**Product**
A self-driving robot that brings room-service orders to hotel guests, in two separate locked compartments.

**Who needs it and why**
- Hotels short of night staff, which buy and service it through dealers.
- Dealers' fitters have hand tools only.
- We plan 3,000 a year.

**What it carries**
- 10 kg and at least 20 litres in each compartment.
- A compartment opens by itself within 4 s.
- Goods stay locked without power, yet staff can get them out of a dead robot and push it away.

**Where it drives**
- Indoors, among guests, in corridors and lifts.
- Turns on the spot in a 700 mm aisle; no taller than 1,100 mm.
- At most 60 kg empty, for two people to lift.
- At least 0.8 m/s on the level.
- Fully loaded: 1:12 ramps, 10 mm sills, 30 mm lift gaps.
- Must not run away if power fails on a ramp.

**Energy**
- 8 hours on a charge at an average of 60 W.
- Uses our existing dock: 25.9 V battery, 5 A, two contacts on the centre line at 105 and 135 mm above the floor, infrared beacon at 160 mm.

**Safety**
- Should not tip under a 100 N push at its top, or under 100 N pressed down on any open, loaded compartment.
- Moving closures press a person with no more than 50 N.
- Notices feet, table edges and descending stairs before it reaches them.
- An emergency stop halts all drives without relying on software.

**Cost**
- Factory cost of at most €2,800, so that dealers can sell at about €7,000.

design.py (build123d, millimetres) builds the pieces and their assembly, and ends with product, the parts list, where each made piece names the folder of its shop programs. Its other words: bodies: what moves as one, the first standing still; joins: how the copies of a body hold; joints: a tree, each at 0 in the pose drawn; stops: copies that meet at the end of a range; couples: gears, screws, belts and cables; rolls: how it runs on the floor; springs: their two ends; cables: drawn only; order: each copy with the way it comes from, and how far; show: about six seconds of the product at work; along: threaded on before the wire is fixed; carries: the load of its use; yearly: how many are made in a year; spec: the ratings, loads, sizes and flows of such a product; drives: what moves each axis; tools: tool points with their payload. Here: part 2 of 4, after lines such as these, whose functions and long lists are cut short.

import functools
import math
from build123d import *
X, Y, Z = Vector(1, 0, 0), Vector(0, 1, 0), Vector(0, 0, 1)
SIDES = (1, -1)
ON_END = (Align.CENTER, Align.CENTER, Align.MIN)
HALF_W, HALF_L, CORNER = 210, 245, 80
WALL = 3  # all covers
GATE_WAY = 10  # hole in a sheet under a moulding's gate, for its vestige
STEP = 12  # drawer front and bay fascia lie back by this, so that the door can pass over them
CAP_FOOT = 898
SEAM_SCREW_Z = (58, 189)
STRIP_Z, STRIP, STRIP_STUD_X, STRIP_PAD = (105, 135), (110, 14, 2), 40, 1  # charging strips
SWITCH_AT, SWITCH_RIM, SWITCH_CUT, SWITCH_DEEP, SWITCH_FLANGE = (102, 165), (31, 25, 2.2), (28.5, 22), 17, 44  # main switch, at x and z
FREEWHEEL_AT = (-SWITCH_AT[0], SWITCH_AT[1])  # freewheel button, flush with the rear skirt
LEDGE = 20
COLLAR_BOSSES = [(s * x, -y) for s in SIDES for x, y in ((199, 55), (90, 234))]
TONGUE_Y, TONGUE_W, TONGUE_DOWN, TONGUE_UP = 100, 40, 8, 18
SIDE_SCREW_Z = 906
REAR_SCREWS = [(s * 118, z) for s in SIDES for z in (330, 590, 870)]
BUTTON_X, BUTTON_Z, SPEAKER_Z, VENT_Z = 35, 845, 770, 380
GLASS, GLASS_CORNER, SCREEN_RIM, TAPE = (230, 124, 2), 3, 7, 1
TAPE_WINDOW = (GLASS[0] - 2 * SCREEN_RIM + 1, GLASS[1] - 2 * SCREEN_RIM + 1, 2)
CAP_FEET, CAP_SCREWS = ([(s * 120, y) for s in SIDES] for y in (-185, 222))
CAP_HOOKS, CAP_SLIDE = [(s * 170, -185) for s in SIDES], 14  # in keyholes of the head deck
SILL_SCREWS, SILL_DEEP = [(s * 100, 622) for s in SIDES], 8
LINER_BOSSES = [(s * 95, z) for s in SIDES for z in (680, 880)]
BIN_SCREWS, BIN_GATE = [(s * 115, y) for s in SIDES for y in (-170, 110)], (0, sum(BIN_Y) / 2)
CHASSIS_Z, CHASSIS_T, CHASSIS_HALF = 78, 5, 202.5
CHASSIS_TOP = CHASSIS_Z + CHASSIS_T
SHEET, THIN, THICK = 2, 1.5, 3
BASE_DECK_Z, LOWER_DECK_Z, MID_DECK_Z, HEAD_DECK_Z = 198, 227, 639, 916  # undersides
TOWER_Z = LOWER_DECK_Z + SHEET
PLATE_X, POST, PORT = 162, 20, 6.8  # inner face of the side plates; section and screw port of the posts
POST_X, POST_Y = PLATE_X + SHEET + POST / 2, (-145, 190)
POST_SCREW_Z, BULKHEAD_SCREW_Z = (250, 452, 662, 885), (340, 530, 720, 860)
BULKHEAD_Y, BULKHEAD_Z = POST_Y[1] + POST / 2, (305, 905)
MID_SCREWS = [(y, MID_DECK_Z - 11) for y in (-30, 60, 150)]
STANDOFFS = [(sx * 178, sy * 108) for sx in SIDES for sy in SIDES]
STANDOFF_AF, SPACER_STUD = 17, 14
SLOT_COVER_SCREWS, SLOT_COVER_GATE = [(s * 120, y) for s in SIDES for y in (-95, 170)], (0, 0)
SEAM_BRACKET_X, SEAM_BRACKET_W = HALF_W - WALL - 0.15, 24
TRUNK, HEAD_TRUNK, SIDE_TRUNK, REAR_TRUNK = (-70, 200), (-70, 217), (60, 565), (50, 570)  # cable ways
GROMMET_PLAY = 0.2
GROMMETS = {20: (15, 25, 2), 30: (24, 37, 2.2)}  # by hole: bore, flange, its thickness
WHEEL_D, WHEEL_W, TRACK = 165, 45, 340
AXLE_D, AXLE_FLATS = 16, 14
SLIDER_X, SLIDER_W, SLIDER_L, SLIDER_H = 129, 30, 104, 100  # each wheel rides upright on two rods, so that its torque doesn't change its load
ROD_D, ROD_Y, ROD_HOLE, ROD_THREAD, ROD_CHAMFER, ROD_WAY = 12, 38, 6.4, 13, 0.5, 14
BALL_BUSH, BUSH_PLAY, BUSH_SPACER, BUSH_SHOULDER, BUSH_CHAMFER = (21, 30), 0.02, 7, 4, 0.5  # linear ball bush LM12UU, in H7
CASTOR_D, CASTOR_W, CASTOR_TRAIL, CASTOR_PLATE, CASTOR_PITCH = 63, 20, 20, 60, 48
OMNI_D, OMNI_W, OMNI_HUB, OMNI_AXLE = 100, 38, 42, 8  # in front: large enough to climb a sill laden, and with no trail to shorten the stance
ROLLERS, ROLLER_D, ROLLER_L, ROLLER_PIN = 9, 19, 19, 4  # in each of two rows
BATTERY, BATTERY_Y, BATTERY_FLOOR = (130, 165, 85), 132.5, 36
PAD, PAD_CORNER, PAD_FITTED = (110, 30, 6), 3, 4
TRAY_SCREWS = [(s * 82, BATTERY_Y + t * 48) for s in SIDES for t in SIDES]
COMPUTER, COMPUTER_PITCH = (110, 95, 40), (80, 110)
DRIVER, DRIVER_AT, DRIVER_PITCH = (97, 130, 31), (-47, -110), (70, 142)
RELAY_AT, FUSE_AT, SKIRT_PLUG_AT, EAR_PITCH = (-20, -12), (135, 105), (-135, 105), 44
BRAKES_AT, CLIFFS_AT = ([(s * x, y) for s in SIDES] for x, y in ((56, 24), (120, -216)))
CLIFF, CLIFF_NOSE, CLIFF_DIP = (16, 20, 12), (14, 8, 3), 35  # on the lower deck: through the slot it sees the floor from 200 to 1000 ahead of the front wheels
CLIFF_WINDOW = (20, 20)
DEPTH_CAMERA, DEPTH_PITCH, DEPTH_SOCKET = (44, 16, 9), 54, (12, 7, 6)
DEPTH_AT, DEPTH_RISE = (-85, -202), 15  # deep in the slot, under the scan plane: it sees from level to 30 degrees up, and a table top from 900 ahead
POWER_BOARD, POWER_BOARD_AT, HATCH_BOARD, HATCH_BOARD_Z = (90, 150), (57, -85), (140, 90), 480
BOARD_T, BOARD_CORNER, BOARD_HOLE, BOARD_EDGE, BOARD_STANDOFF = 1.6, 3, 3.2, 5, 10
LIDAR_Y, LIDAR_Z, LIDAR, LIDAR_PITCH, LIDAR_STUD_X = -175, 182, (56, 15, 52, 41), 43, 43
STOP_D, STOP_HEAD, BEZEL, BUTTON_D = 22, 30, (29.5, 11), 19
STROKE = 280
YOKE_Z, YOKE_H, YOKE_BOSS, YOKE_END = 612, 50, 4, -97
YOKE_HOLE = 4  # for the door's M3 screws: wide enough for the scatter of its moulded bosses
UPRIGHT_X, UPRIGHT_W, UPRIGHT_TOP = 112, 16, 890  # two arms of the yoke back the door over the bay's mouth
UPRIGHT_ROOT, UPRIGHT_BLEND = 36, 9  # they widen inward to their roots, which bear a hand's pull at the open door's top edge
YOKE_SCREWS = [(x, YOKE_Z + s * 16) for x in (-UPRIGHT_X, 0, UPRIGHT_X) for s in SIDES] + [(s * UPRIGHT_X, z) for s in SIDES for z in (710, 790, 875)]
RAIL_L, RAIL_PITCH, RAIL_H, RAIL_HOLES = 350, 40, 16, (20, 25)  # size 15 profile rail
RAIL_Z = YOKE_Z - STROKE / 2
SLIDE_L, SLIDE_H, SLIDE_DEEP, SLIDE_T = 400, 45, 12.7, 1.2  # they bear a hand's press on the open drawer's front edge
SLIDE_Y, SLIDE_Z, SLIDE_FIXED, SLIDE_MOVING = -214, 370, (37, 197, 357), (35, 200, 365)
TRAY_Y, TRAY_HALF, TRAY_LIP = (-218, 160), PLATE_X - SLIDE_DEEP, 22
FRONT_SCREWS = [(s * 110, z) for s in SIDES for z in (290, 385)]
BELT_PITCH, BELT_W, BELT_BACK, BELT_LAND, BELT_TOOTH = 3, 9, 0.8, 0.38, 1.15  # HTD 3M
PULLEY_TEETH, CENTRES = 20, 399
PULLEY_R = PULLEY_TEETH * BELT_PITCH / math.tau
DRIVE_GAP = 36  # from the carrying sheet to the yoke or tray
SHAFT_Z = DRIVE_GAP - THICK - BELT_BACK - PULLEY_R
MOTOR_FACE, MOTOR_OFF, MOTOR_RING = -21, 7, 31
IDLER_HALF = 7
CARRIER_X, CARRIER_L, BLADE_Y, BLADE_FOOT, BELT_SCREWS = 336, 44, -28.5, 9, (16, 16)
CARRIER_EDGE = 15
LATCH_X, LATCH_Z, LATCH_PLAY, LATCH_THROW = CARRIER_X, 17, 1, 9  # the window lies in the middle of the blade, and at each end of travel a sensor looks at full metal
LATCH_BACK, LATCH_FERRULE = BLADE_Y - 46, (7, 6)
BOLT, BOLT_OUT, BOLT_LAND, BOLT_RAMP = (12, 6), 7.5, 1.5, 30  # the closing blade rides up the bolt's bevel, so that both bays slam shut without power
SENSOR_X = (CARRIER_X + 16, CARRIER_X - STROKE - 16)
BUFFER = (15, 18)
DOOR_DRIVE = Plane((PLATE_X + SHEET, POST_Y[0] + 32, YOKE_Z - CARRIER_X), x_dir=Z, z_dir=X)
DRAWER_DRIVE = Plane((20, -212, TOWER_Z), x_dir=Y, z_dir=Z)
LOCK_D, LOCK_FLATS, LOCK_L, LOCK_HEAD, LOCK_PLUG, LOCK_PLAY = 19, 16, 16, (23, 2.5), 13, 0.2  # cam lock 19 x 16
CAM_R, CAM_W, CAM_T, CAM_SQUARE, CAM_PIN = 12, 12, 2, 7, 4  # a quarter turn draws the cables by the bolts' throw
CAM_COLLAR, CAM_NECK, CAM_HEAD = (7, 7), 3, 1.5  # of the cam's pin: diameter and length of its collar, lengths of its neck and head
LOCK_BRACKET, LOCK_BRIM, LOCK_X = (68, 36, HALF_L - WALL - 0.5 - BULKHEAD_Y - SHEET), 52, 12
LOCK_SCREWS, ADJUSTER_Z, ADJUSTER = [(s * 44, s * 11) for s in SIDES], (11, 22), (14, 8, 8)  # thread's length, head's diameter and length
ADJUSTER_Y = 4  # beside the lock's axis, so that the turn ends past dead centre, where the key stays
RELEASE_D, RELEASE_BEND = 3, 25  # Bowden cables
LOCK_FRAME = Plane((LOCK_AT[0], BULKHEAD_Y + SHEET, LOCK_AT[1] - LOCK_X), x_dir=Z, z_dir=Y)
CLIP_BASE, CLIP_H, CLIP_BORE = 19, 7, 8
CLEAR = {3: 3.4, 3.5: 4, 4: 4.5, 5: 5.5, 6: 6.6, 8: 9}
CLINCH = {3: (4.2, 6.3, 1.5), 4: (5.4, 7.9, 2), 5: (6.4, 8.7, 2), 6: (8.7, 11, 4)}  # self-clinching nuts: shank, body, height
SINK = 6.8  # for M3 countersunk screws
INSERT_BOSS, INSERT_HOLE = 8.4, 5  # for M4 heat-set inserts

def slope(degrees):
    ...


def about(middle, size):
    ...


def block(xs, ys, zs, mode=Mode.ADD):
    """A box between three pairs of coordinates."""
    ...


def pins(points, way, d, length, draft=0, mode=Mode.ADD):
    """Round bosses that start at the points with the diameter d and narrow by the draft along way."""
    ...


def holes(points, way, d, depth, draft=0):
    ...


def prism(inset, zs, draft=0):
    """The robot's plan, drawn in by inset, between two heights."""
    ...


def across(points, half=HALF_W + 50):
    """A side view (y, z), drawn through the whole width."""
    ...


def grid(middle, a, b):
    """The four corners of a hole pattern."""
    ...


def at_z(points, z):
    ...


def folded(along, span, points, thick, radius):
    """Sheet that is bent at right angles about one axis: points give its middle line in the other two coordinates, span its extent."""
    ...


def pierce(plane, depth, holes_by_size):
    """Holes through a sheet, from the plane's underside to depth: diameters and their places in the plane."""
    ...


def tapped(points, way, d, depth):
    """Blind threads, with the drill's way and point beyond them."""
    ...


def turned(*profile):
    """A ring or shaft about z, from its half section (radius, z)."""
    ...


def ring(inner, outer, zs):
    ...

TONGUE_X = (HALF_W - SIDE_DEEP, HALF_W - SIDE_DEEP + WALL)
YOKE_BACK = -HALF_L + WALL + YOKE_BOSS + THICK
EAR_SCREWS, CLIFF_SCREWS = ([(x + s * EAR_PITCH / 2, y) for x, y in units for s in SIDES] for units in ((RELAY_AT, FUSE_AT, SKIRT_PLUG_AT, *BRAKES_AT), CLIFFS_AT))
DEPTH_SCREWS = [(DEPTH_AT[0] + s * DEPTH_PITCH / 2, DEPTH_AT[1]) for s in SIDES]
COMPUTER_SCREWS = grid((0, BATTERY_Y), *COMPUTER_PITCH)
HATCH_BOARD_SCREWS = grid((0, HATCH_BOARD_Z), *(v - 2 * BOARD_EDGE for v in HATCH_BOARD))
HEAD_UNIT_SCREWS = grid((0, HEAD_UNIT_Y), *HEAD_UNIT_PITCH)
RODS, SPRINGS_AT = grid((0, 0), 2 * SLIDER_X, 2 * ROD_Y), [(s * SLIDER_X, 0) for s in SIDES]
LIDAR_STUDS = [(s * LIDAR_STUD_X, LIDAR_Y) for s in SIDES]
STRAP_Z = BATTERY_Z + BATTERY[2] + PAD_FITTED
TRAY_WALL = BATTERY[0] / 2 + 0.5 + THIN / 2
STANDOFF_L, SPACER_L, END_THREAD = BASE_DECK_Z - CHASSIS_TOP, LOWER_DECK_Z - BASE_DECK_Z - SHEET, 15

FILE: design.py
RELIEF = (6.2, 2.5)  # behind the spacer's M8 stud


def hexagon_bar(length):
    with BuildSketch() as section:
        RegularPolygon(STANDOFF_AF / 2, 6, major_radius=False)
    extrude(section.sketch, amount=length)


def make_standoff():
    with BuildPart() as standoff:
        hexagon_bar(STANDOFF_L)
        tapped([(0, 0, 0)], Z, 8, END_THREAD)
        tapped([(0, 0, STANDOFF_L)], -Z, 8, END_THREAD)
    return standoff.part


def make_slot_spacer():
    with BuildPart() as spacer:
        hexagon_bar(SPACER_L)
        turned((0, 0), (RELIEF[0] / 2, 0), (RELIEF[0] / 2, -RELIEF[1]), (4, -RELIEF[1]), (4, 1 - SPACER_STUD), (3, -SPACER_STUD), (0, -SPACER_STUD))
        tapped([(0, 0, SPACER_L)], -Z, 8, END_THREAD)
    return spacer.part


def hat(ys, wall, brim, rim_z, crown_z):
    """A channel with two flanges, along y: the heights are those of the sheet's middle."""
    folded(Y, ys, [(-brim, rim_z), (-wall, rim_z), (-wall, crown_z), (wall, crown_z), (wall, rim_z), (brim, rim_z)], THIN, THIN)


def make_battery_tray():
    with BuildPart() as tray:
        hat(about(BATTERY_Y, BATTERY[1] - 6), TRAY_WALL, TRAY_SCREWS[0][0] + 9, CHASSIS_TOP + THIN / 2, BATTERY_FLOOR + THIN / 2)
        holes(at_z(TRAY_SCREWS, CHASSIS_TOP), Z, CLEAR[5], THIN)
    return tray.part


def make_battery_strap():
    with BuildPart() as strap:
        hat(about(BATTERY_Y, COMPUTER_PITCH[1] + 16), TRAY_WALL, TRAY_SCREWS[0][0] + 9, CHASSIS_TOP + 1.5 * THIN, STRAP_Z + THIN / 2)
        holes(at_z(TRAY_SCREWS, CHASSIS_TOP + THIN), Z, CLEAR[5], THIN)
        holes(at_z(COMPUTER_SCREWS, STRAP_Z), Z, CLINCH[4][0], THIN)
    return strap.part


def make_foam_pad():
    with BuildPart() as pad:
        with BuildSketch():
            RectangleRounded(*PAD[:2], PAD_CORNER)
        extrude(amount=PAD[2])
    return pad.part


def make_scanner_bracket():
    with BuildPart() as bracket:
        hat(about(LIDAR_Y, LIDAR[0]), LIDAR[0] / 2 + 3, LIDAR_STUD_X + 8, BASE_DECK_Z - THIN / 2, LIDAR_Z - THIN / 2)
        holes(at_z(LIDAR_STUDS, BASE_DECK_Z), -Z, CLEAR[4], THIN)
        holes(at_z(grid((0, LIDAR_Y), LIDAR_PITCH, LIDAR_PITCH), LIDAR_Z), -Z, CLEAR[3], THIN)
    return bracket.part


SWITCH_PLANE = Plane((SWITCH_AT[0], SEAM_BRACKET_X + HALF_L - HALF_W, SWITCH_AT[1]), x_dir=X, z_dir=Y)
FREEWHEEL_PLANE = Plane((FREEWHEEL_AT[0], HALF_L - BEZEL[1], FREEWHEEL_AT[1]), x_dir=X, z_dir=Y)


def make_base_deck():
    leg, level, foot = SEAM_BRACKET_X - SHEET / 2, BASE_DECK_Z + SHEET / 2, SEAM_SCREW_Z[0] - 10
    with BuildPart() as deck:
        with BuildSketch(Plane.XY.offset(BASE_DECK_Z)):
            RectangleRounded(2 * HALF_W - 16, 2 * HALF_L - 14, CORNER - 8)
            with Locations((FREEWHEEL_AT[0], HALF_L)):
                Rectangle(SWITCH_FLANGE + 6, 2 * (BEZEL[1] + 6), mode=Mode.SUBTRACT)  # relief of the freewheel button's flange
            with Locations(DEPTH_AT):
                RectangleRounded(DEPTH_SOCKET[0] + 1, DEPTH_SOCKET[1] + 1, 0.5, mode=Mode.SUBTRACT)
        extrude(amount=SHEET)
        folded(Y, about(0, SEAM_BRACKET_W), [(-leg, foot), (-leg, level), (leg, level), (leg, foot)], SHEET, 1.6)  # backs the skirts' seams
        holes([(-HALF_W, 0, z) for z in SEAM_SCREW_Z], X, CLINCH[4][0], 2 * HALF_W)
        for x, y, z in (SWITCH_PLANE.origin, FREEWHEEL_PLANE.origin):  # flanges for the main switch and the freewheel button
            folded(X, about(x, SWITCH_FLANGE), [(0, level), (y - SHEET / 2, level), (y - SHEET / 2, z - SWITCH_FLANGE / 2)], SHEET, 1.6)
        holes([FREEWHEEL_PLANE.origin], -Y, STOP_D + 0.3, SHEET)
        with BuildSketch(SWITCH_PLANE):
            Rectangle(SWITCH_CUT[0] + 0.2, SWITCH_CUT[1])
        extrude(amount=-SHEET, mode=Mode.SUBTRACT)
        pierce(Plane.XY.offset(BASE_DECK_Z), SHEET, [
            (CLEAR[8], STANDOFFS), (ROD_HOLE, RODS), (CLINCH[4][0], SLOT_COVER_SCREWS + SPRINGS_AT), (CLINCH[3][0], DEPTH_SCREWS), (4, LIDAR_STUDS),
            (LIDAR[2] + 4, [(0, LIDAR_Y)]), (30 + GROMMET_PLAY, [TRUNK]), (GATE_WAY, [SLOT_COVER_GATE])])
    return deck.part


def make_charging_strip():
    with BuildPart() as strip:
        with BuildSketch():
            SlotOverall(*STRIP[:2])
        extrude(amount=STRIP[2])
        holes([(s * STRIP_STUD_X, 0, 0) for s in SIDES], Z, 4, STRIP[2])
    return strip.part


def make_screen_tape():
    with BuildPart() as tape:
        with BuildSketch():
            RectangleRounded(*GLASS[:2], GLASS_CORNER)
            RectangleRounded(*TAPE_WINDOW, mode=Mode.SUBTRACT)
        extrude(amount=TAPE)
    return tape.part


def bare_board(size):
    with BuildPart() as board:
        with BuildSketch():
            RectangleRounded(*size, BOARD_CORNER)
            with GridLocations(size[0] - 2 * BOARD_EDGE, size[1] - 2 * BOARD_EDGE, 2, 2):
                Circle(BOARD_HOLE / 2, mode=Mode.SUBTRACT)
        extrude(amount=BOARD_T)
    return board.part


def make_power_board():
    return bare_board(POWER_BOARD)


def make_hatch_board():
    return bare_board(HATCH_BOARD)


# ---------------------------------------------------------------- belt drive of door and drawer

MOTOR_FEET = [(CENTRES + x, MOTOR_FACE - 15) for x in (-17, 30)]
IDLER_FEET = [(s * 9, -IDLER_HALF - 15) for s in SIDES]
BUFFERS = [(CARRIER_X + (CARRIER_L + BUFFER[0]) / 2, BLADE_Y), (CARRIER_X - STROKE - (CARRIER_L + BUFFER[0]) / 2, BLADE_Y)]
SENSOR_FEET = [(x, BLADE_Y + s * 9.5) for x in SENSOR_X for s in SIDES]
LATCH_FEET = [(LATCH_X + s * 15.5, BLADE_Y - 30) for s in SIDES]
CLAMP_SCREWS = grid((CARRIER_X, 0), *BELT_SCREWS)
CLOSING_SCREWS = [(0, s * BELT_SCREWS[1] / 2) for s in SIDES]  # sunk in the carrier: they keep the belt shut while drawer or door is off
MOTOR_SCREWS = [(MOTOR_OFF + MOTOR_RING / 2 * math.cos(math.radians(a)), SHAFT_Z + MOTOR_RING / 2 * math.sin(math.radians(a))) for a in (0, 120, 240)]
DRIVE_NUTS = {4: MOTOR_FEET + IDLER_FEET + BUFFERS, 3: SENSOR_FEET + LATCH_FEET}


def drive_holes(frame):
    """The drive's clinch-nut holes in the sheet that carries it."""
    pierce(frame.offset(-SHEET), SHEET, [(CLINCH[d][0], points) for d, points in DRIVE_NUTS.items()])


def make_motor_bracket():
    face, xs = MOTOR_FACE + THIN / 2, (-25, 38)
    with BuildPart() as bracket:
        folded(X, xs, [(MOTOR_FACE - 23, THIN / 2), (face, THIN / 2), (face, SHAFT_Z + 18)], THIN, THIN)
        holes([(0, MOTOR_FACE, SHAFT_Z)], Y, 12.3, THIN)
        holes([(x, MOTOR_FACE, z) for x, z in MOTOR_SCREWS], Y, CLEAR[3], THIN)
        with BuildSketch():
            with Locations(*[(x - CENTRES, y) for x, y in MOTOR_FEET]):
                SlotOverall(CLEAR[4] + 4, CLEAR[4])  # to tension the belt: 12 N in each run, which the motor's shaft bears
        extrude(amount=THIN, mode=Mode.SUBTRACT)
    return bracket.part


def make_idler_bracket():
    face = -IDLER_HALF - THIN / 2
    with BuildPart() as bracket:
        folded(X, about(0, 30), [(-IDLER_HALF - 22, THIN / 2), (face, THIN / 2), (face, SHAFT_Z + 8)], THIN, THIN)
        for s in SIDES:
            block((s * 9, s * 15), (face - THIN, face + THIN), (14, SHAFT_Z + 8), Mode.SUBTRACT)
        holes([(0, -IDLER_HALF, SHAFT_Z)], -Y, CLINCH[5][0], THIN)
        holes(at_z(IDLER_FEET, 0), Z, CLEAR[4], THIN)
    return bracket.part


def bent_carrier():
    level = DRIVE_GAP - THICK / 2
    with BuildPart() as carrier:
        folded(X, about(0, CARRIER_L), [(CARRIER_EDGE, level), (BLADE_Y, level), (BLADE_Y, BLADE_FOOT)], THICK, 2)
        holes(at_z(grid((0, 0), *BELT_SCREWS) + CLOSING_SCREWS, DRIVE_GAP), -Z, CLEAR[3], THICK)
        block(about(LATCH_X - CARRIER_X, BOLT[0] + 2 * LATCH_PLAY), about(BLADE_Y, THICK), about(LATCH_Z, BOLT[1] + 2 * LATCH_PLAY), Mode.SUBTRACT)
    return carrier.part


def make_belt_carrier():
    with BuildPart() as carrier:
        add(bent_carrier())
        with Locations(*at_z(CLOSING_SCREWS, DRIVE_GAP)):
            CounterSinkHole(CLEAR[3] / 2, SINK / 2, THICK, 90)
    return carrier.part


def bent_yoke():
    inset = WALL + YOKE_BOSS + THICK / 2
    leg, front = HALF_W - inset, inset - HALF_L
    outer, root = UPRIGHT_X + UPRIGHT_W / 2, YOKE_Z + YOKE_H / 2
    with BuildPart() as yoke:
        folded(Z, about(YOKE_Z, YOKE_H), [(-leg, YOKE_END), (-leg, front), (leg, front), (leg, YOKE_END)], THICK, CORNER - inset - THICK / 2)
        with BuildSketch(Plane.XZ.offset(-YOKE_BACK)):
            Polygon((outer, root), (outer, UPRIGHT_TOP), (outer - UPRIGHT_W, UPRIGHT_TOP), (outer - UPRIGHT_ROOT, root), align=None)
            mirror(about=Plane.YZ)
        extrude(amount=THICK)
        for z, radius in ((root, UPRIGHT_BLEND), (UPRIGHT_TOP, 5)):
            fillet(yoke.edges().filter_by(Axis.Y).filter_by(lambda e: abs(e.center().Z - z) < 1 and abs(e.center().X) < outer + 1), radius)
        holes([(x, -HALF_L, z) for x, z in YOKE_SCREWS], Y, YOKE_HOLE, 12)
        holes([(-HALF_W, y, z) for z, y in grid((YOKE_Z, POST_Y[0]), *RAIL_HOLES)], X, CLEAR[3], 2 * HALF_W)
        pierce(DOOR_DRIVE.offset(DRIVE_GAP), THICK, [(CLEAR[3], CLAMP_SCREWS)])
    return yoke.part


def make_door_yoke():
    """The door's screws are sunk, since the yoke passes 2 mm before the lower front."""
    with BuildPart() as yoke:
        add(bent_yoke())
        with Locations(*[Plane((x, YOKE_BACK, z), z_dir=Y).location for x, z in YOKE_SCREWS]):
            CounterSinkHole(YOKE_HOLE / 2, SINK / 2, THICK, 90)
    return yoke.part


def make_drawer_tray():
    floor, wall, front = TOWER_Z + DRIVE_GAP, TRAY_HALF - SHEET / 2, TRAY_Y[0] + SHEET / 2
    level, top, back = floor + SHEET / 2, SLIDE_Z + 25, TRAY_Y[1] - SHEET / 2
    with BuildPart() as tray:
        folded(Y, (TRAY_Y[0] + 7, TRAY_Y[1]), [(-wall, top), (-wall, level), (wall, level), (wall, top)], SHEET, SHEET)
        block(about(0, 2 * TRAY_HALF - 14), (TRAY_Y[1] - 7, TRAY_Y[1]), (floor, top), Mode.SUBTRACT)
        folded(X, about(0, 2 * TRAY_HALF - 14), [(front, top), (front, level), (0, level)], SHEET, SHEET)
        folded(X, about(0, 2 * TRAY_HALF - 20), [(0, level), (back, level), (back, floor + TRAY_LIP)], SHEET, SHEET)  # keeps the carrier at its height under load
        fillet([e for e in tray.edges().group_by(Axis.Z)[-1] if e.length < 2 * SHEET], 8)
        holes([(-PLATE_X, SLIDE_Y + y, SLIDE_Z) for y in SLIDE_MOVING], X, CLINCH[4][0], 2 * PLATE_X)
        holes([(x, TRAY_Y[0], z) for x, z in FRONT_SCREWS], Y, CLEAR[3.5], SHEET)
        holes(at_z(BIN_SCREWS, floor), Z, CLINCH[4][0], SHEET)
        holes([(*BIN_GATE, floor)], Z, GATE_WAY, SHEET)
        pierce(DRAWER_DRIVE.offset(DRIVE_GAP), SHEET, [(CLEAR[3], CLAMP_SCREWS)])
    return tray.part


# ---------------------------------------------------------------- tower frame

POST_L, PORT_THREAD, POST_VOID = HEAD_DECK_Z - TOWER_Z, 18, (6, 4)
RAIL_SCREW_Z = [RAIL_Z + k * RAIL_PITCH for k in range(-4, 5)]
POST_TOPS = [(s * POST_X, y) for s in SIDES for y in POST_Y]


def post_section():
    with BuildSketch() as section:
        RectangleRounded(POST, POST, 1)
        Circle(PORT / 2, mode=Mode.SUBTRACT)
        with GridLocations(2 * POST_VOID[0], 2 * POST_VOID[0], 2, 2):
            Circle(POST_VOID[1] / 2, mode=Mode.SUBTRACT)
    return section.sketch


def post():
    """A post stands on z = 0 with the side plate's threads toward -x."""
    with BuildPart() as bar:
        extrude(post_section(), amount=POST_L)
        holes([(0, 0, POST_L)], -Z, 8, PORT_THREAD)  # M8
        holes([(-POST / 2, 0, z - TOWER_Z) for z in POST_SCREW_Z], X, 5, POST / 2)  # M5
    return bar.part


def make_front_post():
    with BuildPart() as bar:
        add(post())
        holes([(POST / 2, 0, z - TOWER_Z) for z in RAIL_SCREW_Z], -X, 3, POST / 2)  # M3
    return bar.part


def make_rear_post():
    with BuildPart() as bar:
        add(post())
        holes([(0, POST / 2, z - TOWER_Z) for z in BULKHEAD_SCREW_Z], -Y, 5, POST)  # M5, through, so that the post fits both sides
    return bar.part


def side_plate():
    web, foot = PLATE_X + SHEET / 2, (POST_Y[0] + POST / 2 + 4, POST_Y[1] - POST / 2 - 4)
    front, nose, low = POST_Y[0] - POST / 2, SLIDE_Y + 24, TOWER_Z + 8
    with BuildPart() as plate:
        with BuildSketch(Plane.YZ.offset(PLATE_X)):
            Polygon((front, low), (BULKHEAD_Y, low), (BULKHEAD_Y, HEAD_DECK_Z), (front, HEAD_DECK_Z), (front, SLIDE_Z + 50), (nose, SLIDE_Z + 18),
                    (nose, SLIDE_Z - 18), (front, SLIDE_Z - 50), align=None)
            with Locations((70, 470)):
                RectangleRounded(170, 110, 15, mode=Mode.SUBTRACT)
            with Locations((25, 800)):
                RectangleRounded(260, 140, 15, mode=Mode.SUBTRACT)
        extrude(amount=SHEET)
        folded(Y, foot, [(web, low + 10), (web, TOWER_Z + SHEET / 2), (HALF_W - LEDGE - 1, TOWER_Z + SHEET / 2)], SHEET, SHEET)
        holes(at_z(STANDOFFS, TOWER_Z), Z, CLEAR[8], SHEET)
        pierce(Plane.YZ.offset(PLATE_X), SHEET, [
            (CLEAR[5], [(y, z) for y in POST_Y for z in POST_SCREW_Z]), (CLEAR[4], MID_SCREWS), (CLINCH[4][0], [(SLIDE_Y + y, SLIDE_Z) for y in SLIDE_FIXED])])
    return plate.part


def make_side_plate_right():
    with BuildPart() as plate:
        add(side_plate())
        drive_holes(DOOR_DRIVE)
        pierce(Plane.YZ.offset(PLATE_X), SHEET, [(30 + GROMMET_PLAY, [SIDE_TRUNK])])
    return plate.part


def make_side_plate_left():
    with BuildPart() as plate:
        add(mirror(side_plate(), Plane.YZ, mode=Mode.PRIVATE))
    return plate.part


def make_lower_deck():
    with BuildPart() as deck:
        add(prism(WALL + 0.6, (LOWER_DECK_Z, TOWER_Z)))
        with BuildSketch(Plane.XY.offset(LOWER_DECK_Z)):
            with Locations(*[(x, y - CLIFF[1] / 2 + CLIFF_NOSE[1] + 0.5) for x, y in CLIFFS_AT]):
                RectangleRounded(*CLIFF_WINDOW, 2, align=(Align.CENTER, Align.MAX))
        extrude(amount=SHEET, mode=Mode.SUBTRACT)
        pierce(Plane.XY.offset(LOWER_DECK_Z), SHEET, [
            (CLEAR[8], STANDOFFS), (CLEAR[4], [(s * x, s * y) for s in SIDES for x, y in COLLAR_BOSSES]), (CLINCH[4][0], CLIFF_SCREWS), (30 + GROMMET_PLAY, [TRUNK])])
        drive_holes(DRAWER_DRIVE)
    return deck.part


def make_mid_deck():
    level, wall, front = MID_DECK_Z + SHEET / 2, PLATE_X - SHEET / 2, -HALF_L + STEP + SILL_DEEP
    with BuildPart() as deck:
        with BuildSketch(Plane.XY.offset(MID_DECK_Z)):
            with Locations((0, front + 7)):
                RectangleRounded(2 * PLATE_X - 12, BULKHEAD_Y - 4 - front - 7, 45, align=(Align.CENTER, Align.MIN))
        extrude(amount=SHEET)
        folded(Y, (MID_SCREWS[0][0] - 12, MID_SCREWS[-1][0] + 12), [(-wall, level - 22), (-wall, level), (wall, level), (wall, level - 22)], SHEET, SHEET)
        folded(X, about(0, 2 * SILL_SCREWS[0][0] + 20), [(front + SHEET / 2, level - 28), (front + SHEET / 2, level), (0, level)], SHEET, SHEET)
        holes([(-PLATE_X, y, z) for y, z in MID_SCREWS], X, CLINCH[4][0], 2 * PLATE_X)
        holes([(x, front, z) for x, z in SILL_SCREWS], Y, CLINCH[4][0], SHEET)
    return deck.part


def make_head_deck():
    level, wall = HEAD_DECK_Z + SHEET / 2, TONGUE_X[0] - SHEET / 2
    with BuildPart() as deck:
        with BuildSketch(Plane.XY.offset(HEAD_DECK_Z)):
            with Locations((0, 5)):
                RectangleRounded(2 * TONGUE_X[0] - 14, 2 * HALF_L - 28, 60)
        extrude(amount=SHEET)
        folded(Y, about(0, 2 * TONGUE_Y + TONGUE_W), [(-wall, CAP_FOOT), (-wall, level), (wall, level), (wall, CAP_FOOT)], SHEET, SHEET)
        holes([(-HALF_W, s * TONGUE_Y, SIDE_SCREW_Z) for s in SIDES], X, CLINCH[4][0], 2 * HALF_W)
        with BuildSketch(Plane.XY.offset(HEAD_DECK_Z)):
            with Locations(*[(x, y + CAP_SLIDE / 2) for x, y in CAP_HOOKS]):
                SlotCenterToCenter(CAP_SLIDE + 1, INSERT_BOSS + 0.6, rotation=90)
                with Locations((0, CAP_SLIDE / 2)):
                    Circle(WASHER[1] / 2 + 0.5)
        extrude(amount=SHEET, mode=Mode.SUBTRACT)
        pierce(Plane.XY.offset(HEAD_DECK_Z), SHEET, [
            (CLEAR[8], POST_TOPS), (CLEAR[4], CAP_SCREWS), (CLINCH[3][0], HEAD_UNIT_SCREWS), (20 + GROMMET_PLAY, [HEAD_TRUNK])])
    return deck.part

def make_bulkhead():
    plane = Plane.XZ.offset(-BULKHEAD_Y - SHEET)
    with BuildPart() as bulkhead:
        with BuildSketch(plane):
            with Locations((0, sum(BULKHEAD_Z) / 2)):
                RectangleRounded(2 * POST_X + POST, BULKHEAD_Z[1] - BULKHEAD_Z[0], 4)
            with Locations((0, (SPEAKER_Z + BUTTON_Z) / 2)):
                RectangleRounded(140, 155, 15, mode=Mode.SUBTRACT)  # room for speaker and buttons
        extrude(amount=SHEET)
        pierce(plane, SHEET, [
            (CLEAR[5], [(s * POST_X, z) for s in SIDES for z in BULKHEAD_SCREW_Z]), (CLINCH[4][0], REAR_SCREWS), (CLEAR[3.5], LINER_BOSSES),
            (CLINCH[3][0], HATCH_BOARD_SCREWS), (30 + GROMMET_PLAY, [REAR_TRUNK])])
        pierce(LOCK_FRAME.offset(-SHEET), SHEET, [(CLINCH[4][0], LOCK_SCREWS)])
    return bulkhead.part


LOCK_STOP_X = -(LOCK_BRACKET[0] + THIN) / 2  # the face that looks toward the cables' sheaths


def make_lock_bracket():
    """It holds the key lock up to the rear cover, and its lower wall stops the sheaths of both release cables."""
    long, wide, high = LOCK_BRACKET
    with BuildPart() as bracket:
        hat(about(0, wide), long / 2, LOCK_BRIM, THIN / 2, high - THIN / 2)
        with BuildSketch(Plane.XY.offset(high)):
            with Locations((LOCK_X, 0)):
                Circle((LOCK_D + LOCK_PLAY) / 2)
                Rectangle(LOCK_FLATS + LOCK_PLAY, wide, mode=Mode.INTERSECT)
        extrude(amount=-THIN, mode=Mode.SUBTRACT)
        holes([(LOCK_STOP_X, ADJUSTER_Y, z) for z in ADJUSTER_Z], X, CLINCH[5][0], THIN)
        holes(at_z(LOCK_SCREWS, 0), Z, CLEAR[4], THIN)
    return bracket.part


# ---------------------------------------------------------------- standard parts

BUTTON_HEADS = {3: (5.7, 1.65, 2), 4: (7.6, 2.2, 2.5), 5: (9.5, 2.75, 3), 6: (10.5, 3.3, 4), 8: (14, 4.4, 5)}  # ISO 7380: head, height, key
CAP_HEADS = {3: (5.5, 3, 2.5), 6: (10, 6, 5), 8: (13, 8, 6)}  # ISO 4762
WASHER = (5.3, 20, 1.2)


def hex_socket(z, key, depth):
    with BuildSketch(Plane.XY.offset(z)) as socket:
        RegularPolygon(key / 2, 6, major_radius=False)
    extrude(socket.sketch, amount=-depth, mode=Mode.SUBTRACT)


def make_button_screw(d, length):
    head, high, key = BUTTON_HEADS[d]
    with BuildPart() as screw:
        turned((0, -length), (0.38 * d, -length), (d / 2, 0.12 * d - length), (d / 2, 0), (head / 2, 0), (head / 2, 0.15 * high), (0.4 * head, 0.62 * high), (0.7 * key, high), (0, high))
        hex_socket(high, key, 0.6 * high)
    return screw.part


def make_cap_screw(d, length):
    head, high, key = CAP_HEADS[d]
    with BuildPart() as screw:
        turned((0, -length), (0.38 * d, -length), (d / 2, 0.12 * d - length), (d / 2, 0), (head / 2, 0), (head / 2, 0.9 * high), (0.45 * head, high), (0, high))
        hex_socket(high, key, 0.55 * high)
    return screw.part


def make_sunk_screw(length):
    with BuildPart() as screw:  # ISO 10642 M3
        turned((0, -length), (1.2, -length), (1.5, 0.3 - length), (1.5, -1.86), (3.36, 0), (0, 0))
        hex_socket(0, 2, 1.1)
    return screw.part


def make_tapping_screw(length):
    with BuildPart() as screw:
        turned((0, -length), (0.35, -length), (1.75, 2.8 - length), (1.75, 0), (3.3, 0), (3.3, 1.7), (2.25, 2.9), (0, 2.9))
        block(about(0, 3.4), about(0, 0.8), (1.4, 3), Mode.SUBTRACT)
        block(about(0, 0.8), about(0, 3.4), (1.4, 3), Mode.SUBTRACT)
    return screw.part


def make_clinch_nut(d):
    shank, body, high = CLINCH[d]
    with BuildPart() as nut:
        turned((d / 2, -0.9), (shank / 2, -0.9), (shank / 2, 0), (body / 2, 0), (body / 2, high), (d / 2, high))
    return nut.part


def make_sleeve(bore, outside, zs):
    with BuildPart() as sleeve:
        ring(bore, outside, zs)
    return sleeve.part


def make_stud(length):
    with BuildPart() as stud:
        turned((0, 0), (2, 0), (2, length - 0.5), (1.55, length), (0, length))
    return stud.part


NUT_H = 3.2
RING_TERMINAL_HOLE = 4.3  # hole in the ring
RING_TERMINAL_B = 8.5  # ring's outer diameter
RING_TERMINAL_T = 0.8  # ring thickness
RING_TERMINAL_F = 7.8  # from the stud's axis to the sleeve
RING_TERMINAL_H = 10.5  # sleeve length
RING_TERMINAL_BARREL = 4.0  # barrel's outer diameter; its bore is BARREL - 2 T
RING_TERMINAL_BARRELL = 4.8  # barrel length
RING_TERMINAL_SLEEVE = 4.9  # sleeve diameter before crimping


def make_ring_terminal_terminal():
    with BuildPart() as terminal:
        with BuildSketch():
            Circle(RING_TERMINAL_B / 2)
            with Locations((RING_TERMINAL_F / 2 - 0.1, 0)):
                Rectangle(RING_TERMINAL_F - 0.2, 0.85 * RING_TERMINAL_BARREL)  # the neck, which runs into the barrel
            Circle(RING_TERMINAL_HOLE / 2, mode=Mode.SUBTRACT)
        extrude(amount=RING_TERMINAL_T)
        with BuildSketch(Plane.YZ.offset(RING_TERMINAL_F - 0.8)):
            with Locations((0, RING_TERMINAL_BARREL / 2)):
                Circle(RING_TERMINAL_BARREL / 2)
                Circle(RING_TERMINAL_BARREL / 2 - RING_TERMINAL_T, mode=Mode.SUBTRACT)
        extrude(amount=RING_TERMINAL_BARRELL)
    return terminal.part


def make_ring_terminal_sleeve():
    with BuildPart() as sleeve:
        with BuildSketch(Plane.YZ.offset(RING_TERMINAL_F)):
            with Locations((0, RING_TERMINAL_BARREL / 2)):
                Circle(RING_TERMINAL_SLEEVE / 2)
                Circle(RING_TERMINAL_BARREL / 2 + 0.03, mode=Mode.SUBTRACT)
        extrude(amount=RING_TERMINAL_H)
        fillet(sleeve.edges().filter_by(GeomType.CIRCLE).group_by(Axis.X)[-1].sort_by(SortBy.RADIUS)[-1], 0.2)
    return sleeve.part


def make_cable_clip():
    with BuildPart() as clip:
        block(about(0, CLIP_BASE), about(0, CLIP_BASE), (0, 2.5))
        pins([(-3, 0, CLIP_H)], X, CLIP_BORE + 2.4, 6)
        holes([(-3, 0, CLIP_H)], X, CLIP_BORE, 6)
    return clip.part


def hexagon_nut(bore, flats, zs):
    with BuildPart() as nut:
        with BuildSketch(Plane.XY.offset(zs[0])):
            RegularPolygon(flats / 2, 6, major_radius=False)
            Circle(bore / 2, mode=Mode.SUBTRACT)
        extrude(amount=zs[1] - zs[0])
    return nut.part


def make_axle_nut():
    with BuildPart() as nut:  # ISO 7040 M8
        add(hexagon_nut(8, 13, (0, 6.8)))
        turned((4, 6.8), (6.1, 6.8), (5.2, 9.2), (4, 9.2))
    return nut.part


def make_ball_bush():
    with BuildPart() as bush:
        ring(ROD_D + 0.04, BALL_BUSH[0] - BUSH_PLAY, (0, BALL_BUSH[1]))
        chamfer(bush.edges().filter_by(GeomType.CIRCLE), 0.4)
    return bush.part


def make_grommet(hole, skin=0):
    bore, flange, lip = GROMMETS[hole]
    with BuildPart() as grommet:
        pins([(0, 0, 0), (0, 0, -SHEET - lip)], Z, flange, lip)
        fillet(grommet.edges().filter_by(GeomType.CIRCLE), 0.4 * lip)
        pins([(0, 0, 0)], -Z, hole, SHEET)
        holes([(0, 0, -SHEET - lip)], Z, bore, SHEET + 2 * lip - skin)
    return grommet.part


def make_rubber_buffer():
    with BuildPart() as buffer:
        Cylinder(BUFFER[0] / 2, BUFFER[1], align=ON_END)
        fillet(buffer.edges().sort_by(Axis.Z)[-1], 2)
        pins([(0, 0, 0)], -Z, 4, 6)
    return buffer.part


# ---------------------------------------------------------------- hub servo motor, about z with the outer face up

HUB_RIM, HUB_YOKE, HUB_GAP, HUB_STACK, HUB_SLOTS, HUB_POLES = 68, 60, 56.7, 12, 27, 30
HUB_IRON = 4  # thickness of the steel ring behind the magnets
HUB_BEARING_Z, BEARING = (-19, 7), (17, 35, 10)  # 6003, whose bore passes over the axle's end
AXLE_SHOULDER = SLIDER_X + SLIDER_W / 2 - TRACK / 2  # where the flats end, against the slider
AXLE_END = AXLE_SHOULDER - SLIDER_W - 2


def make_hub_stator():
    # a stack of insulated 0.5 electrical steel on its spider and hollow axle, drawn as one
    with BuildPart() as stator:
        with BuildSketch(Plane.XY.offset(-HUB_STACK)):
            Circle(HUB_GAP - 0.3)
            Circle(34, mode=Mode.SUBTRACT)
            with PolarLocations(0, HUB_SLOTS, 180 / HUB_SLOTS):
                Polygon((39, -2), (54, -3.8), (54, -1), (58, -1), (58, 1), (54, 1), (54, 3.8), (39, 2), align=None, mode=Mode.SUBTRACT)
        extrude(amount=2 * HUB_STACK)
        seat, inner, outer = BEARING[0] / 2, HUB_BEARING_Z[0], HUB_BEARING_Z[1]
        turned((4, AXLE_END), (AXLE_D / 2, AXLE_END), (AXLE_D / 2, inner - 4), (seat, inner - 4), (seat, inner + BEARING[2]), (10, inner + BEARING[2]), (10, -3), (35, -3),
               (35, 3), (10, 3), (10, outer), (seat, outer), (seat, outer + BEARING[2]), (0, outer + BEARING[2]), (0, -6), (4, -6))
        for s in SIDES:
            block(about(0, AXLE_D), (s * AXLE_FLATS / 2, s * AXLE_D), (AXLE_END, AXLE_SHOULDER), Mode.SUBTRACT)
    return stator.part


def make_hub_windings():
    with BuildPart() as windings:
        with BuildSketch(Plane.YZ.offset(40.5)):
            RectangleRounded(8.6, 2 * HUB_STACK + 9, 4)
            Rectangle(5.4, 2 * HUB_STACK, mode=Mode.SUBTRACT)
        coil = extrude(amount=12.5, mode=Mode.PRIVATE)
        with PolarLocations(0, HUB_SLOTS):
            add(coil)
    return windings.part


def make_hub_encoder():
    with BuildPart() as board:
        ring(46, 66, (-4.6, -3))
        with PolarLocations(28, 3):
            with Locations((0, 0, -5.4)):
                Box(4, 5, 1.6)
    return board.part


def make_hub_magnets():
    with BuildPart() as magnets:
        ring(2 * HUB_GAP + 0.6, 2 * HUB_YOKE, (-HUB_STACK, HUB_STACK))
        with PolarLocations(HUB_YOKE - 2, HUB_POLES):
            Box(8, 1, 2 * HUB_STACK, mode=Mode.SUBTRACT)
    return magnets.part


def make_hub_iron():
    """Cast into the aluminium cup, it closes the flux from each magnet to the next."""
    return make_sleeve(2 * HUB_YOKE, 2 * (HUB_YOKE + HUB_IRON), (-HUB_STACK, HUB_STACK))


def make_hub_rotor():
    seat, z = BEARING[1] / 2, HUB_BEARING_Z[1]
    with BuildPart() as rotor:
        turned((0, 22), (HUB_RIM, 22), (HUB_RIM, -18), (HUB_YOKE, -18), (HUB_YOKE, 18.5), (22, 18.5), (22, z), (seat, z), (seat, z + BEARING[2]), (14, z + BEARING[2]), (14, 19), (0, 19))
        add(make_hub_iron(), mode=Mode.SUBTRACT)
    return rotor.part


def make_hub_cover():
    bore, seat, z = BEARING[0] / 2 + 1, BEARING[1] / 2, HUB_BEARING_Z[0]
    with BuildPart() as cover:
        turned((bore, -22), (HUB_RIM, -22), (HUB_RIM, -18), (22, -18), (22, z + BEARING[2]), (seat, z + BEARING[2]), (seat, z), (14, z), (14, z - 1), (bore, z - 1))
        with BuildSketch(Plane.XY.offset(-22)):
            with PolarLocations((HUB_RIM + HUB_YOKE) / 2, 6):
                Circle(3)
        extrude(amount=-1.5)  # screw heads
    return cover.part


def make_tyre():
    with BuildPart() as tyre:
        ring(2 * HUB_RIM, WHEEL_D, about(0, WHEEL_W))
        fillet(tyre.edges().filter_by(GeomType.CIRCLE).group_by(SortBy.RADIUS)[-1], 6)
        with BuildSketch(Plane.XZ):
            with Locations(*[(WHEEL_D / 2, s * 7) for s in SIDES]):
                Circle(1.5)
        revolve(axis=Axis.Z, mode=Mode.SUBTRACT)
    return tyre.part


# ---------------------------------------------------------------- rear castor, with its plate's top at z = 0 and its wheel toward +y

CASTOR_AXLE = (0, CASTOR_TRAIL, CASTOR_D / 2 - CHASSIS_Z)


def make_castor_plate():
    with BuildPart() as plate:
        with BuildSketch():
            RectangleRounded(CASTOR_PLATE, CASTOR_PLATE, 5)
            with GridLocations(CASTOR_PITCH, CASTOR_PITCH, 2, 2):
                Circle(3.2, mode=Mode.SUBTRACT)
        extrude(amount=-2)
        turned((0, -2), (15, -2), (18.4, -5.6), (4, -5.6), (4, -12.2), (5.8, -12.2), (3.6, -14), (0, -14))  # upper race and king pin
    return plate.part


def make_castor_fork():
    with BuildPart() as fork:
        folded(Y, (-20, CASTOR_TRAIL + 10), [(-13.5, -CHASSIS_Z), (-13.5, -11), (13.5, -11), (13.5, -CHASSIS_Z)], 2, 2)
        y, z = CASTOR_AXLE[1:]
        add(across([(-20, -9), (20, -9), (y + 9, z), (y + 5, z - 8), (y - 5, z - 8), (-20, -18)]), mode=Mode.INTERSECT)
        turned((0, -10), (20, -10), (18.4, -5.7), (0, -5.7))  # lower race
        holes([(0, 0, 0)], -Z, 8.2, 13)
        pins([(-17, y, z)], X, 6, 34)
        for s in SIDES:
            pins([(s * 14.5, y, z)], s * X, 10, 3.5)
    return fork.part


def make_castor_wheel():
    _, y, z = CASTOR_AXLE
    with BuildPart() as wheel:
        pins([(-CASTOR_W / 2, y, z)], X, CASTOR_D, CASTOR_W)
        fillet(wheel.edges().filter_by(GeomType.CIRCLE), 3)
        for s in SIDES:
            holes([(s * CASTOR_W / 2, y, z)], -s * X, 0.7 * CASTOR_D, 5)
        pins([(-12.3, y, z)], X, 15, 24.6)
        holes([(-13, y, z)], X, 6.2, 26)
    return wheel.part


# ---------------------------------------------------------------- omni wheel, about z with a roller toward +x

OMNI_SLEEVE, ROLLER_RING = 12, (OMNI_D - ROLLER_D) / 2
ROLLER_PLACES = [Rot(0, 0, (k + row / 2) * 360 / ROLLERS) * Pos(ROLLER_RING, 0, s * (OMNI_W - ROLLER_D) / 2) * Rot(90, 0, 0) for row, s in enumerate(SIDES) for k in range(ROLLERS)]


def make_omni_wheel():
    """Two stars on a hub, with a pin across each of their pockets."""
    with BuildPart() as wheel:
        ring(OMNI_SLEEVE + 0.1, 32, about(0, OMNI_W))
        for s in SIDES:
            ring(32, OMNI_D - 8, about(s * (OMNI_W - ROLLER_D) / 2, 12))
        with Locations(*ROLLER_PLACES):
            Box(ROLLER_D + 1, ROLLER_D - 1, ROLLER_L + 0.6, mode=Mode.SUBTRACT)
            Cylinder(ROLLER_PIN / 2, ROLLER_L + 2)
    return wheel.part


def make_omni_rollers():
    """Their barrels lie on the wheel's circle."""
    end = math.sqrt(OMNI_D ** 2 - ROLLER_L ** 2) / 2 - ROLLER_RING
    with BuildPart() as rollers:
        with BuildSketch(Plane.XZ):
            with BuildLine():
                Polyline((end, -ROLLER_L / 2), (ROLLER_PIN / 2, -ROLLER_L / 2), (ROLLER_PIN / 2, ROLLER_L / 2), (end, ROLLER_L / 2))
                ThreePointArc((end, ROLLER_L / 2), (ROLLER_D / 2 - 0.01, 0), (end, -ROLLER_L / 2))
            make_face()
        roller = revolve(axis=Axis.Z, mode=Mode.PRIVATE)
        with Locations(*ROLLER_PLACES):
            add(roller)
    return rollers.part


# ---------------------------------------------------------------- guides, along x on z = 0

def rail_bar(length, play):
    w, waist, h = 7.5 + play, 6.3 + play, 10
    half = [(w, -play), (w, 0.45 * h), (waist, 0.58 * h), (waist, 0.68 * h), (w, 0.8 * h), (w, h + play)]
    return across(half + [(-y, z) for y, z in half[::-1]], length / 2)


def make_rail():
    with BuildPart() as rail:
        add(rail_bar(RAIL_L, 0))
        with Locations(*[(z - RAIL_Z, 0, 10) for z in RAIL_SCREW_Z]):
            CounterBoreHole(1.75, 3, 4.5)
    return rail.part


def make_carriage():
    with BuildPart() as carriage:
        block(about(0, 26.7), about(0, 32), (4, RAIL_H))
        block(about(0, 42.1), about(0, 31), (4, RAIL_H - 0.6))
        add(rail_bar(50, 0.15), mode=Mode.SUBTRACT)
        holes(at_z(grid((0, 0), *RAIL_HOLES), RAIL_H), -Z, 3, 4)
    return carriage.part


def slide_channel(height, web, lip, back):
    low, high = sorted((web, lip))
    with BuildPart() as rail:
        block((back, 0), about(0, height), (low, high))
        block((back, 0), about(0, height - 2 * SLIDE_T), (low + SLIDE_T, high) if web < lip else (low, high - SLIDE_T), Mode.SUBTRACT)
    return rail.part


SLIDE_BALLS = [(0, s * (SLIDE_H / 2 - 2.7), 5.8) for s in SIDES]


def make_slide_outer():
    with BuildPart() as rail:
        add(slide_channel(SLIDE_H, 0, SLIDE_DEEP - 0.8, -SLIDE_L))
        pins(SLIDE_BALLS, -X, 4, 0.27 * SLIDE_L)  # rows of balls
        block((-SLIDE_L, SLIDE_T - SLIDE_L), about(0, 12), (0, SLIDE_DEEP - 2))
        holes([(-x, 0, 0) for x in SLIDE_FIXED], Z, 4.3, SLIDE_T)
    return rail.part


def make_slide_inner():
    with BuildPart() as rail:
        add(slide_channel(SLIDE_H - 8.4, SLIDE_DEEP, 3.6, 3 - SLIDE_L))
        holes(SLIDE_BALLS, -X, 4.1, SLIDE_L)
        holes([(-x, 0, SLIDE_DEEP) for x in SLIDE_MOVING], -Z, 4.3, SLIDE_T)
    return rail.part


# ---------------------------------------------------------------- bought parts of the belt drive

PULLEY_HUB, PULLEY_FLANGE, PULLEY_FACE = (14, 7.5), (23, 1.2), 10.3
PULLEY_START = -PULLEY_FACE / 2 - PULLEY_FLANGE[1] - PULLEY_HUB[1]
SET_SCREW_Z = PULLEY_START + PULLEY_HUB[1] / 2
MOTOR_THREADS = [(SHAFT_Z - z, -x) for x, z in MOTOR_SCREWS]
CLAMP_TOP = DRIVE_GAP - THICK - BELT_BACK - BELT_LAND
CLAMP_THREADS = at_z(grid((0, 0), *BELT_SCREWS) + CLOSING_SCREWS, CLAMP_TOP)


def make_gear_motor():
    """Its face on z = 0, the shaft along z, the body off toward -y."""
    with BuildPart() as motor:
        for d, length in ((37, 24), (34.5, 55), (32, 59), (14, 68)):  # gearbox, motor, encoder board, magnet
            pins([(0, -MOTOR_OFF, 0)], -Z, d, length)
        block(about(0, 15), (-MOTOR_OFF - 14, -MOTOR_OFF - 8), (-65, -59))  # plug for six wires
        pins([(0, 0, 0)], Z, 12, 6)
        holes([(0, 0, 6)], -Z, 6.06, 12)
        holes(at_z(MOTOR_THREADS, 0), -Z, 3, 3)
    return motor.part


def make_gear_motor_shaft():
    with BuildPart() as shaft:
        turned((0, -5.9), (3, -5.9), (3, 20.5), (2.5, 21), (0, 21))
        block(about(0, 6), (2.5, 3), (9, 21), Mode.SUBTRACT)
    return shaft.part


def toothed_wheel(bore):
    tip = PULLEY_R - BELT_LAND
    with BuildPart() as wheel:
        with BuildSketch(Plane.XY.offset(-PULLEY_FACE / 2)):
            Circle(tip)
            with PolarLocations(tip, PULLEY_TEETH, 180 / PULLEY_TEETH):
                SlotOverall(2 * BELT_TOOTH + 0.26, 2, mode=Mode.SUBTRACT)
        extrude(amount=PULLEY_FACE)
        for s in SIDES:
            pins([(0, 0, s * PULLEY_FACE / 2)], s * Z, *PULLEY_FLANGE)
        Hole(bore / 2)
    return wheel.part


def make_pulley():
    with BuildPart() as pulley:
        add(toothed_wheel(6))
        ring(6, PULLEY_HUB[0], (PULLEY_START, PULLEY_START + PULLEY_HUB[1]))
        for way in (Y, -X):
            holes([(0, 0, SET_SCREW_Z)], way, 3, PULLEY_HUB[0])
    return pulley.part


def make_set_screw():
    with BuildPart() as screw:
        turned((0, 0), (1.5, 0), (1.5, -3.5), (1, -4), (0, -4))
        hex_socket(0, 1.5, 2)
    return screw.part


def make_idler_wheel():
    return toothed_wheel(8.1)


def make_idler_hub():
    with BuildPart() as hub:
        ring(5.1, 8, about(0, 2 * IDLER_HALF))
    return hub.part


def belt_point(s, out):
    """The point s along the belt from the top of the idler, and out beyond its pitch line, as (x, z)."""
    half = CENTRES + math.pi * PULLEY_R
    turn, s = (1, s) if s < half else (-1, s - half)
    angle = max(s - CENTRES, 0) / PULLEY_R
    return CENTRES / 2 + turn * (min(s, CENTRES) - CENTRES / 2 + (PULLEY_R + out) * math.sin(angle)), SHAFT_Z + turn * (PULLEY_R + out) * math.cos(angle)


def make_belt():
    tooth = [(-0.95, 0), (-0.45, BELT_TOOTH), (0.45, BELT_TOOTH), (0.95, 0)]
    teeth = 2 * CENTRES // BELT_PITCH + PULLEY_TEETH
    inside = [belt_point((k + 0.5) * BELT_PITCH + u, -BELT_LAND - depth) for k in range(teeth) for u, depth in tooth]
    with BuildPart() as belt:
        with BuildSketch(Plane.XZ):
            with Locations((CENTRES / 2, SHAFT_Z)):
                SlotCenterToCenter(CENTRES, 2 * (PULLEY_R + BELT_BACK))
            Polygon(*inside[::-1], align=None, mode=Mode.SUBTRACT)
        extrude(amount=BELT_W / 2, both=True)
    return belt.part


def make_belt_clamp():
    with BuildPart() as clamp:
        block(about(0, 36), about(0, 24), (CLAMP_TOP - 6, CLAMP_TOP))
        with Locations((0, 0, CLAMP_TOP)):
            with GridLocations(BELT_PITCH, 0, 12, 1):
                Box(2.1, BELT_W + 1, 2 * BELT_TOOTH + 0.2, mode=Mode.SUBTRACT)
        holes(CLAMP_THREADS, -Z, 3, 6)
    return clamp.part


def make_slot_sensor():
    with BuildPart() as sensor:
        block(about(0, 7), about(0, 26), (0, 3))
        block(about(0, 7), about(0, 13), (0, 18))
        block(about(0, 7), about(0, 5), (7, 18), Mode.SUBTRACT)
        holes([(0, s * 9.5, 0) for s in SIDES], Z, 3.2, 3)
    return sensor.part


def make_latch_body():
    with BuildPart() as latch:
        block(about(LATCH_X, 22), (LATCH_BACK, BLADE_Y - 4), (0, 27))
        fillet(latch.edges().filter_by(Axis.Y).group_by(Axis.Z)[-1], 2)
        pins([(LATCH_X, LATCH_BACK, LATCH_Z)], -Y, *LATCH_FERRULE)  # stops the release cable's sheath; its wire slides in an eye of the bolt's tail
        holes([(LATCH_X, LATCH_BACK, LATCH_Z)], -Y, RELEASE_D + 0.2, LATCH_FERRULE[1])
        block(about(LATCH_X, 39), about(LATCH_FEET[0][1], 14), (0, 1.5))
        holes(at_z(LATCH_FEET, 0), Z, CLEAR[3], 1.5)
        block(about(LATCH_X, BOLT[0] + 0.2), (BLADE_Y - 24 - LATCH_THROW, BLADE_Y - 4), about(LATCH_Z, BOLT[1] + 0.2), Mode.SUBTRACT)
    return latch.part


def make_latch_bolt():
    (bevelled, square), root, tip = about(LATCH_X, BOLT[0]), BLADE_Y - 24, BLADE_Y - 4 + BOLT_OUT
    with BuildPart() as bolt:
        with BuildSketch(Plane.XY.offset(LATCH_Z)):
            Polygon((bevelled, root), (square, root), (square, tip), (square - BOLT_LAND, tip), (bevelled, tip - (BOLT[0] - BOLT_LAND) * slope(BOLT_RAMP)), align=None)
        extrude(amount=BOLT[1] / 2, both=True)
    return bolt.part


# ---------------------------------------------------------------- key lock, with its head's seat on z = 0 and its cam toward +x

CAM_Z = -LOCK_L - LOCK_PLAY - CAM_T / 2
CAM_NECK_Z = CAM_Z - CAM_T / 2 - CAM_COLLAR[1] - CAM_NECK / 2


def make_lock_barrel():
    with BuildPart() as barrel:
        ring(LOCK_PLUG + 0.1, LOCK_D, (-LOCK_L, 0))
        block(about(0, LOCK_D), about(0, LOCK_FLATS), (-LOCK_L, 0), Mode.INTERSECT)
        ring(LOCK_PLUG + 0.1, LOCK_HEAD[0], (0, LOCK_HEAD[1]))
        chamfer(barrel.edges().group_by(Axis.Z)[-1].sort_by(SortBy.RADIUS)[-1], 1)
    return barrel.part


def make_lock_plug():
    with BuildPart() as plug:
        pins([(0, 0, LOCK_HEAD[1])], -Z, LOCK_PLUG, LOCK_HEAD[1] + LOCK_L + LOCK_PLAY)
        block(about(0, 2.3), about(0, 7.8), (LOCK_HEAD[1] - LOCK_L, LOCK_HEAD[1]), Mode.SUBTRACT)  # keyway
        block(about(0, CAM_SQUARE), about(0, CAM_SQUARE), about(CAM_Z, CAM_T))
    return plug.part


def make_lock_cam():
    with BuildPart() as cam:
        with BuildSketch(Plane.XY.offset(CAM_Z)):
            Circle(LOCK_FLATS / 2)
            SlotCenterPoint((CAM_R / 2, 0), (CAM_R, 0), CAM_W)
            Rectangle(CAM_SQUARE, CAM_SQUARE, mode=Mode.SUBTRACT)
        extrude(amount=CAM_T / 2, both=True)
        pins([(CAM_R, 0, CAM_Z - CAM_T / 2)], -Z, *CAM_COLLAR)  # the wires pass behind the barrel and the cam's screw
        pins([(CAM_R, 0, CAM_NECK_Z + CAM_NECK / 2)], -Z, CAM_PIN, CAM_NECK)  # takes the eyes of both cables
        pins([(CAM_R, 0, CAM_NECK_Z - CAM_NECK / 2)], -Z, CAM_COLLAR[0], CAM_HEAD)  # keeps them on
        pins([(0, 0, CAM_Z - CAM_T / 2)], -Z, 11, 3)
    return cam.part


def make_cable_adjuster():
    """A hollow M5 screw whose head takes the sheath; its thread ends on z = 0."""
    shank, head, high = ADJUSTER
    with BuildPart() as adjuster:
        turned((1, -shank), (2.5, -shank), (2.5, 0), (head / 2, 0), (head / 2, high), (RELEASE_D / 2 + 0.1, high), (RELEASE_D / 2 + 0.1, 2), (1, 2))
    return adjuster.part


# ---------------------------------------------------------------- bought electrics, standing on z = 0

EAR_T = 2
RELAY, FUSE = (30, 30, 28), (32, 20, 22)
BATTERY_SOCKETS = (-15, 15)  # charge, discharge
COMPUTER_SOCKETS = {"supply": (30, -1), "scanner": (0, -1), "depth": (-30, -1), "service": (0, 1), "head": (-30, 1)}  # x, and the front or rear face
DRIVER_SOCKETS = {"left": (-35, 54), "minus": (-12, 54), "plus": (12, 54), "right": (35, 54), "control": (-30, -54)}
RELAY_SOCKETS = {"in": (8, 8), "out": (-8, -8), "coil": (8, -8)}
BRAKE_SOCKETS = {"phases": (0, 8), "coil": (0, -8), "links": (-10, 0)}
FUSE_SOCKETS = {"relay": (-10, 0), "battery": (0, 0), "board": (10, 0)}
SKIRT_PLUG_SOCKETS = {"board": (10, 0), "skirt": (-8, 0)}
HEAD_SOCKETS = {"network": (-26, 39), "supply": (0, 39), "camera": (-26, -39), "display": (0, -39)}
NUT_SEAT = 2  # the buttons' nuts are drawn for a panel of this thickness


def cased_unit(size, ears, hole, sockets=(), fins=0):
    """A case on a screwed foot, with fins and keyed sockets (x, y, width, depth) on its top."""
    with BuildPart() as unit:
        block(about(0, size[0]), about(0, size[1]), (0, size[2]))
        fillet(unit.edges().filter_by(Axis.Z), 2)
        block(about(0, 2 * max(x for x, _ in ears) + 2.5 * hole), about(0, 2 * max(y for _, y in ears) + 2.5 * hole), (0, EAR_T))
        holes(at_z(ears, 0), Z, hole, EAR_T)
        if fins:
            with Locations((0, 0, size[2])):
                with GridLocations(7, 0, fins, 1):
                    Box(4, size[1] - 50, 12, mode=Mode.SUBTRACT)
        for x, y, w, d in sockets:
            block(about(x, w), about(y, d), (size[2], size[2] + 6))
            block(about(x, w - 2), about(y, d - 2), (size[2] + 2, size[2] + 6), Mode.SUBTRACT)
    return unit.part


def make_battery():
    with BuildPart() as battery:
        block(about(0, BATTERY[0]), about(0, BATTERY[1]), (0, BATTERY[2]))
        fillet(battery.edges(), 4)
        for x in BATTERY_SOCKETS:
            block(about(x, 22), (0, BATTERY[1] / 2 + 6), about(BATTERY[2] - 14, 12))
    return battery.part


def make_navigation_computer():
    with BuildPart() as unit:
        add(cased_unit(COMPUTER, grid((0, 0), *COMPUTER_PITCH), CLEAR[4], fins=13))
        for x, end in COMPUTER_SOCKETS.values():
            face = end * COMPUTER[1] / 2
            block(about(x, 14), (face, face - 8 * end), about(COMPUTER[2] / 2, 8), Mode.SUBTRACT)
    return unit.part


def make_servo_driver():
    return cased_unit(DRIVER, grid((0, 0), *DRIVER_PITCH), CLEAR[4], [(*p, 20, 12) for p in DRIVER_SOCKETS.values()], 11)


def small_unit(size, sockets):
    return cased_unit(size, [(s * EAR_PITCH / 2, 0) for s in SIDES], CLEAR[4], [(*p, 9, 9) for p in sockets])


def make_drive_relay():
    return small_unit(RELAY, RELAY_SOCKETS.values())


def make_brake_relay():
    return small_unit(RELAY, BRAKE_SOCKETS.values())


def make_fuse_holder():
    return small_unit(FUSE, FUSE_SOCKETS.values())


def make_skirt_plug():
    return small_unit(FUSE, SKIRT_PLUG_SOCKETS.values())


def make_cliff_sensor():
    """Its nose hangs through the lower deck, behind the collar, and looks ahead and down."""
    wide, long, deep = CLIFF_NOSE
    chin = -CLIFF[1] / 2
    brow = chin - 2 * deep * slope(CLIFF_DIP)
    with BuildPart() as sensor:
        add(small_unit(CLIFF, [(0, 0)]))
        add(across([(chin, -deep), (chin + long, -deep), (chin + long, CLIFF[2]), (brow, CLIFF[2]), (brow, deep)], wide / 2))
        holes([(0, (chin + brow) / 2, 0)], Y.rotate(Axis.X, CLIFF_DIP), 5, 0.5)
    return sensor.part
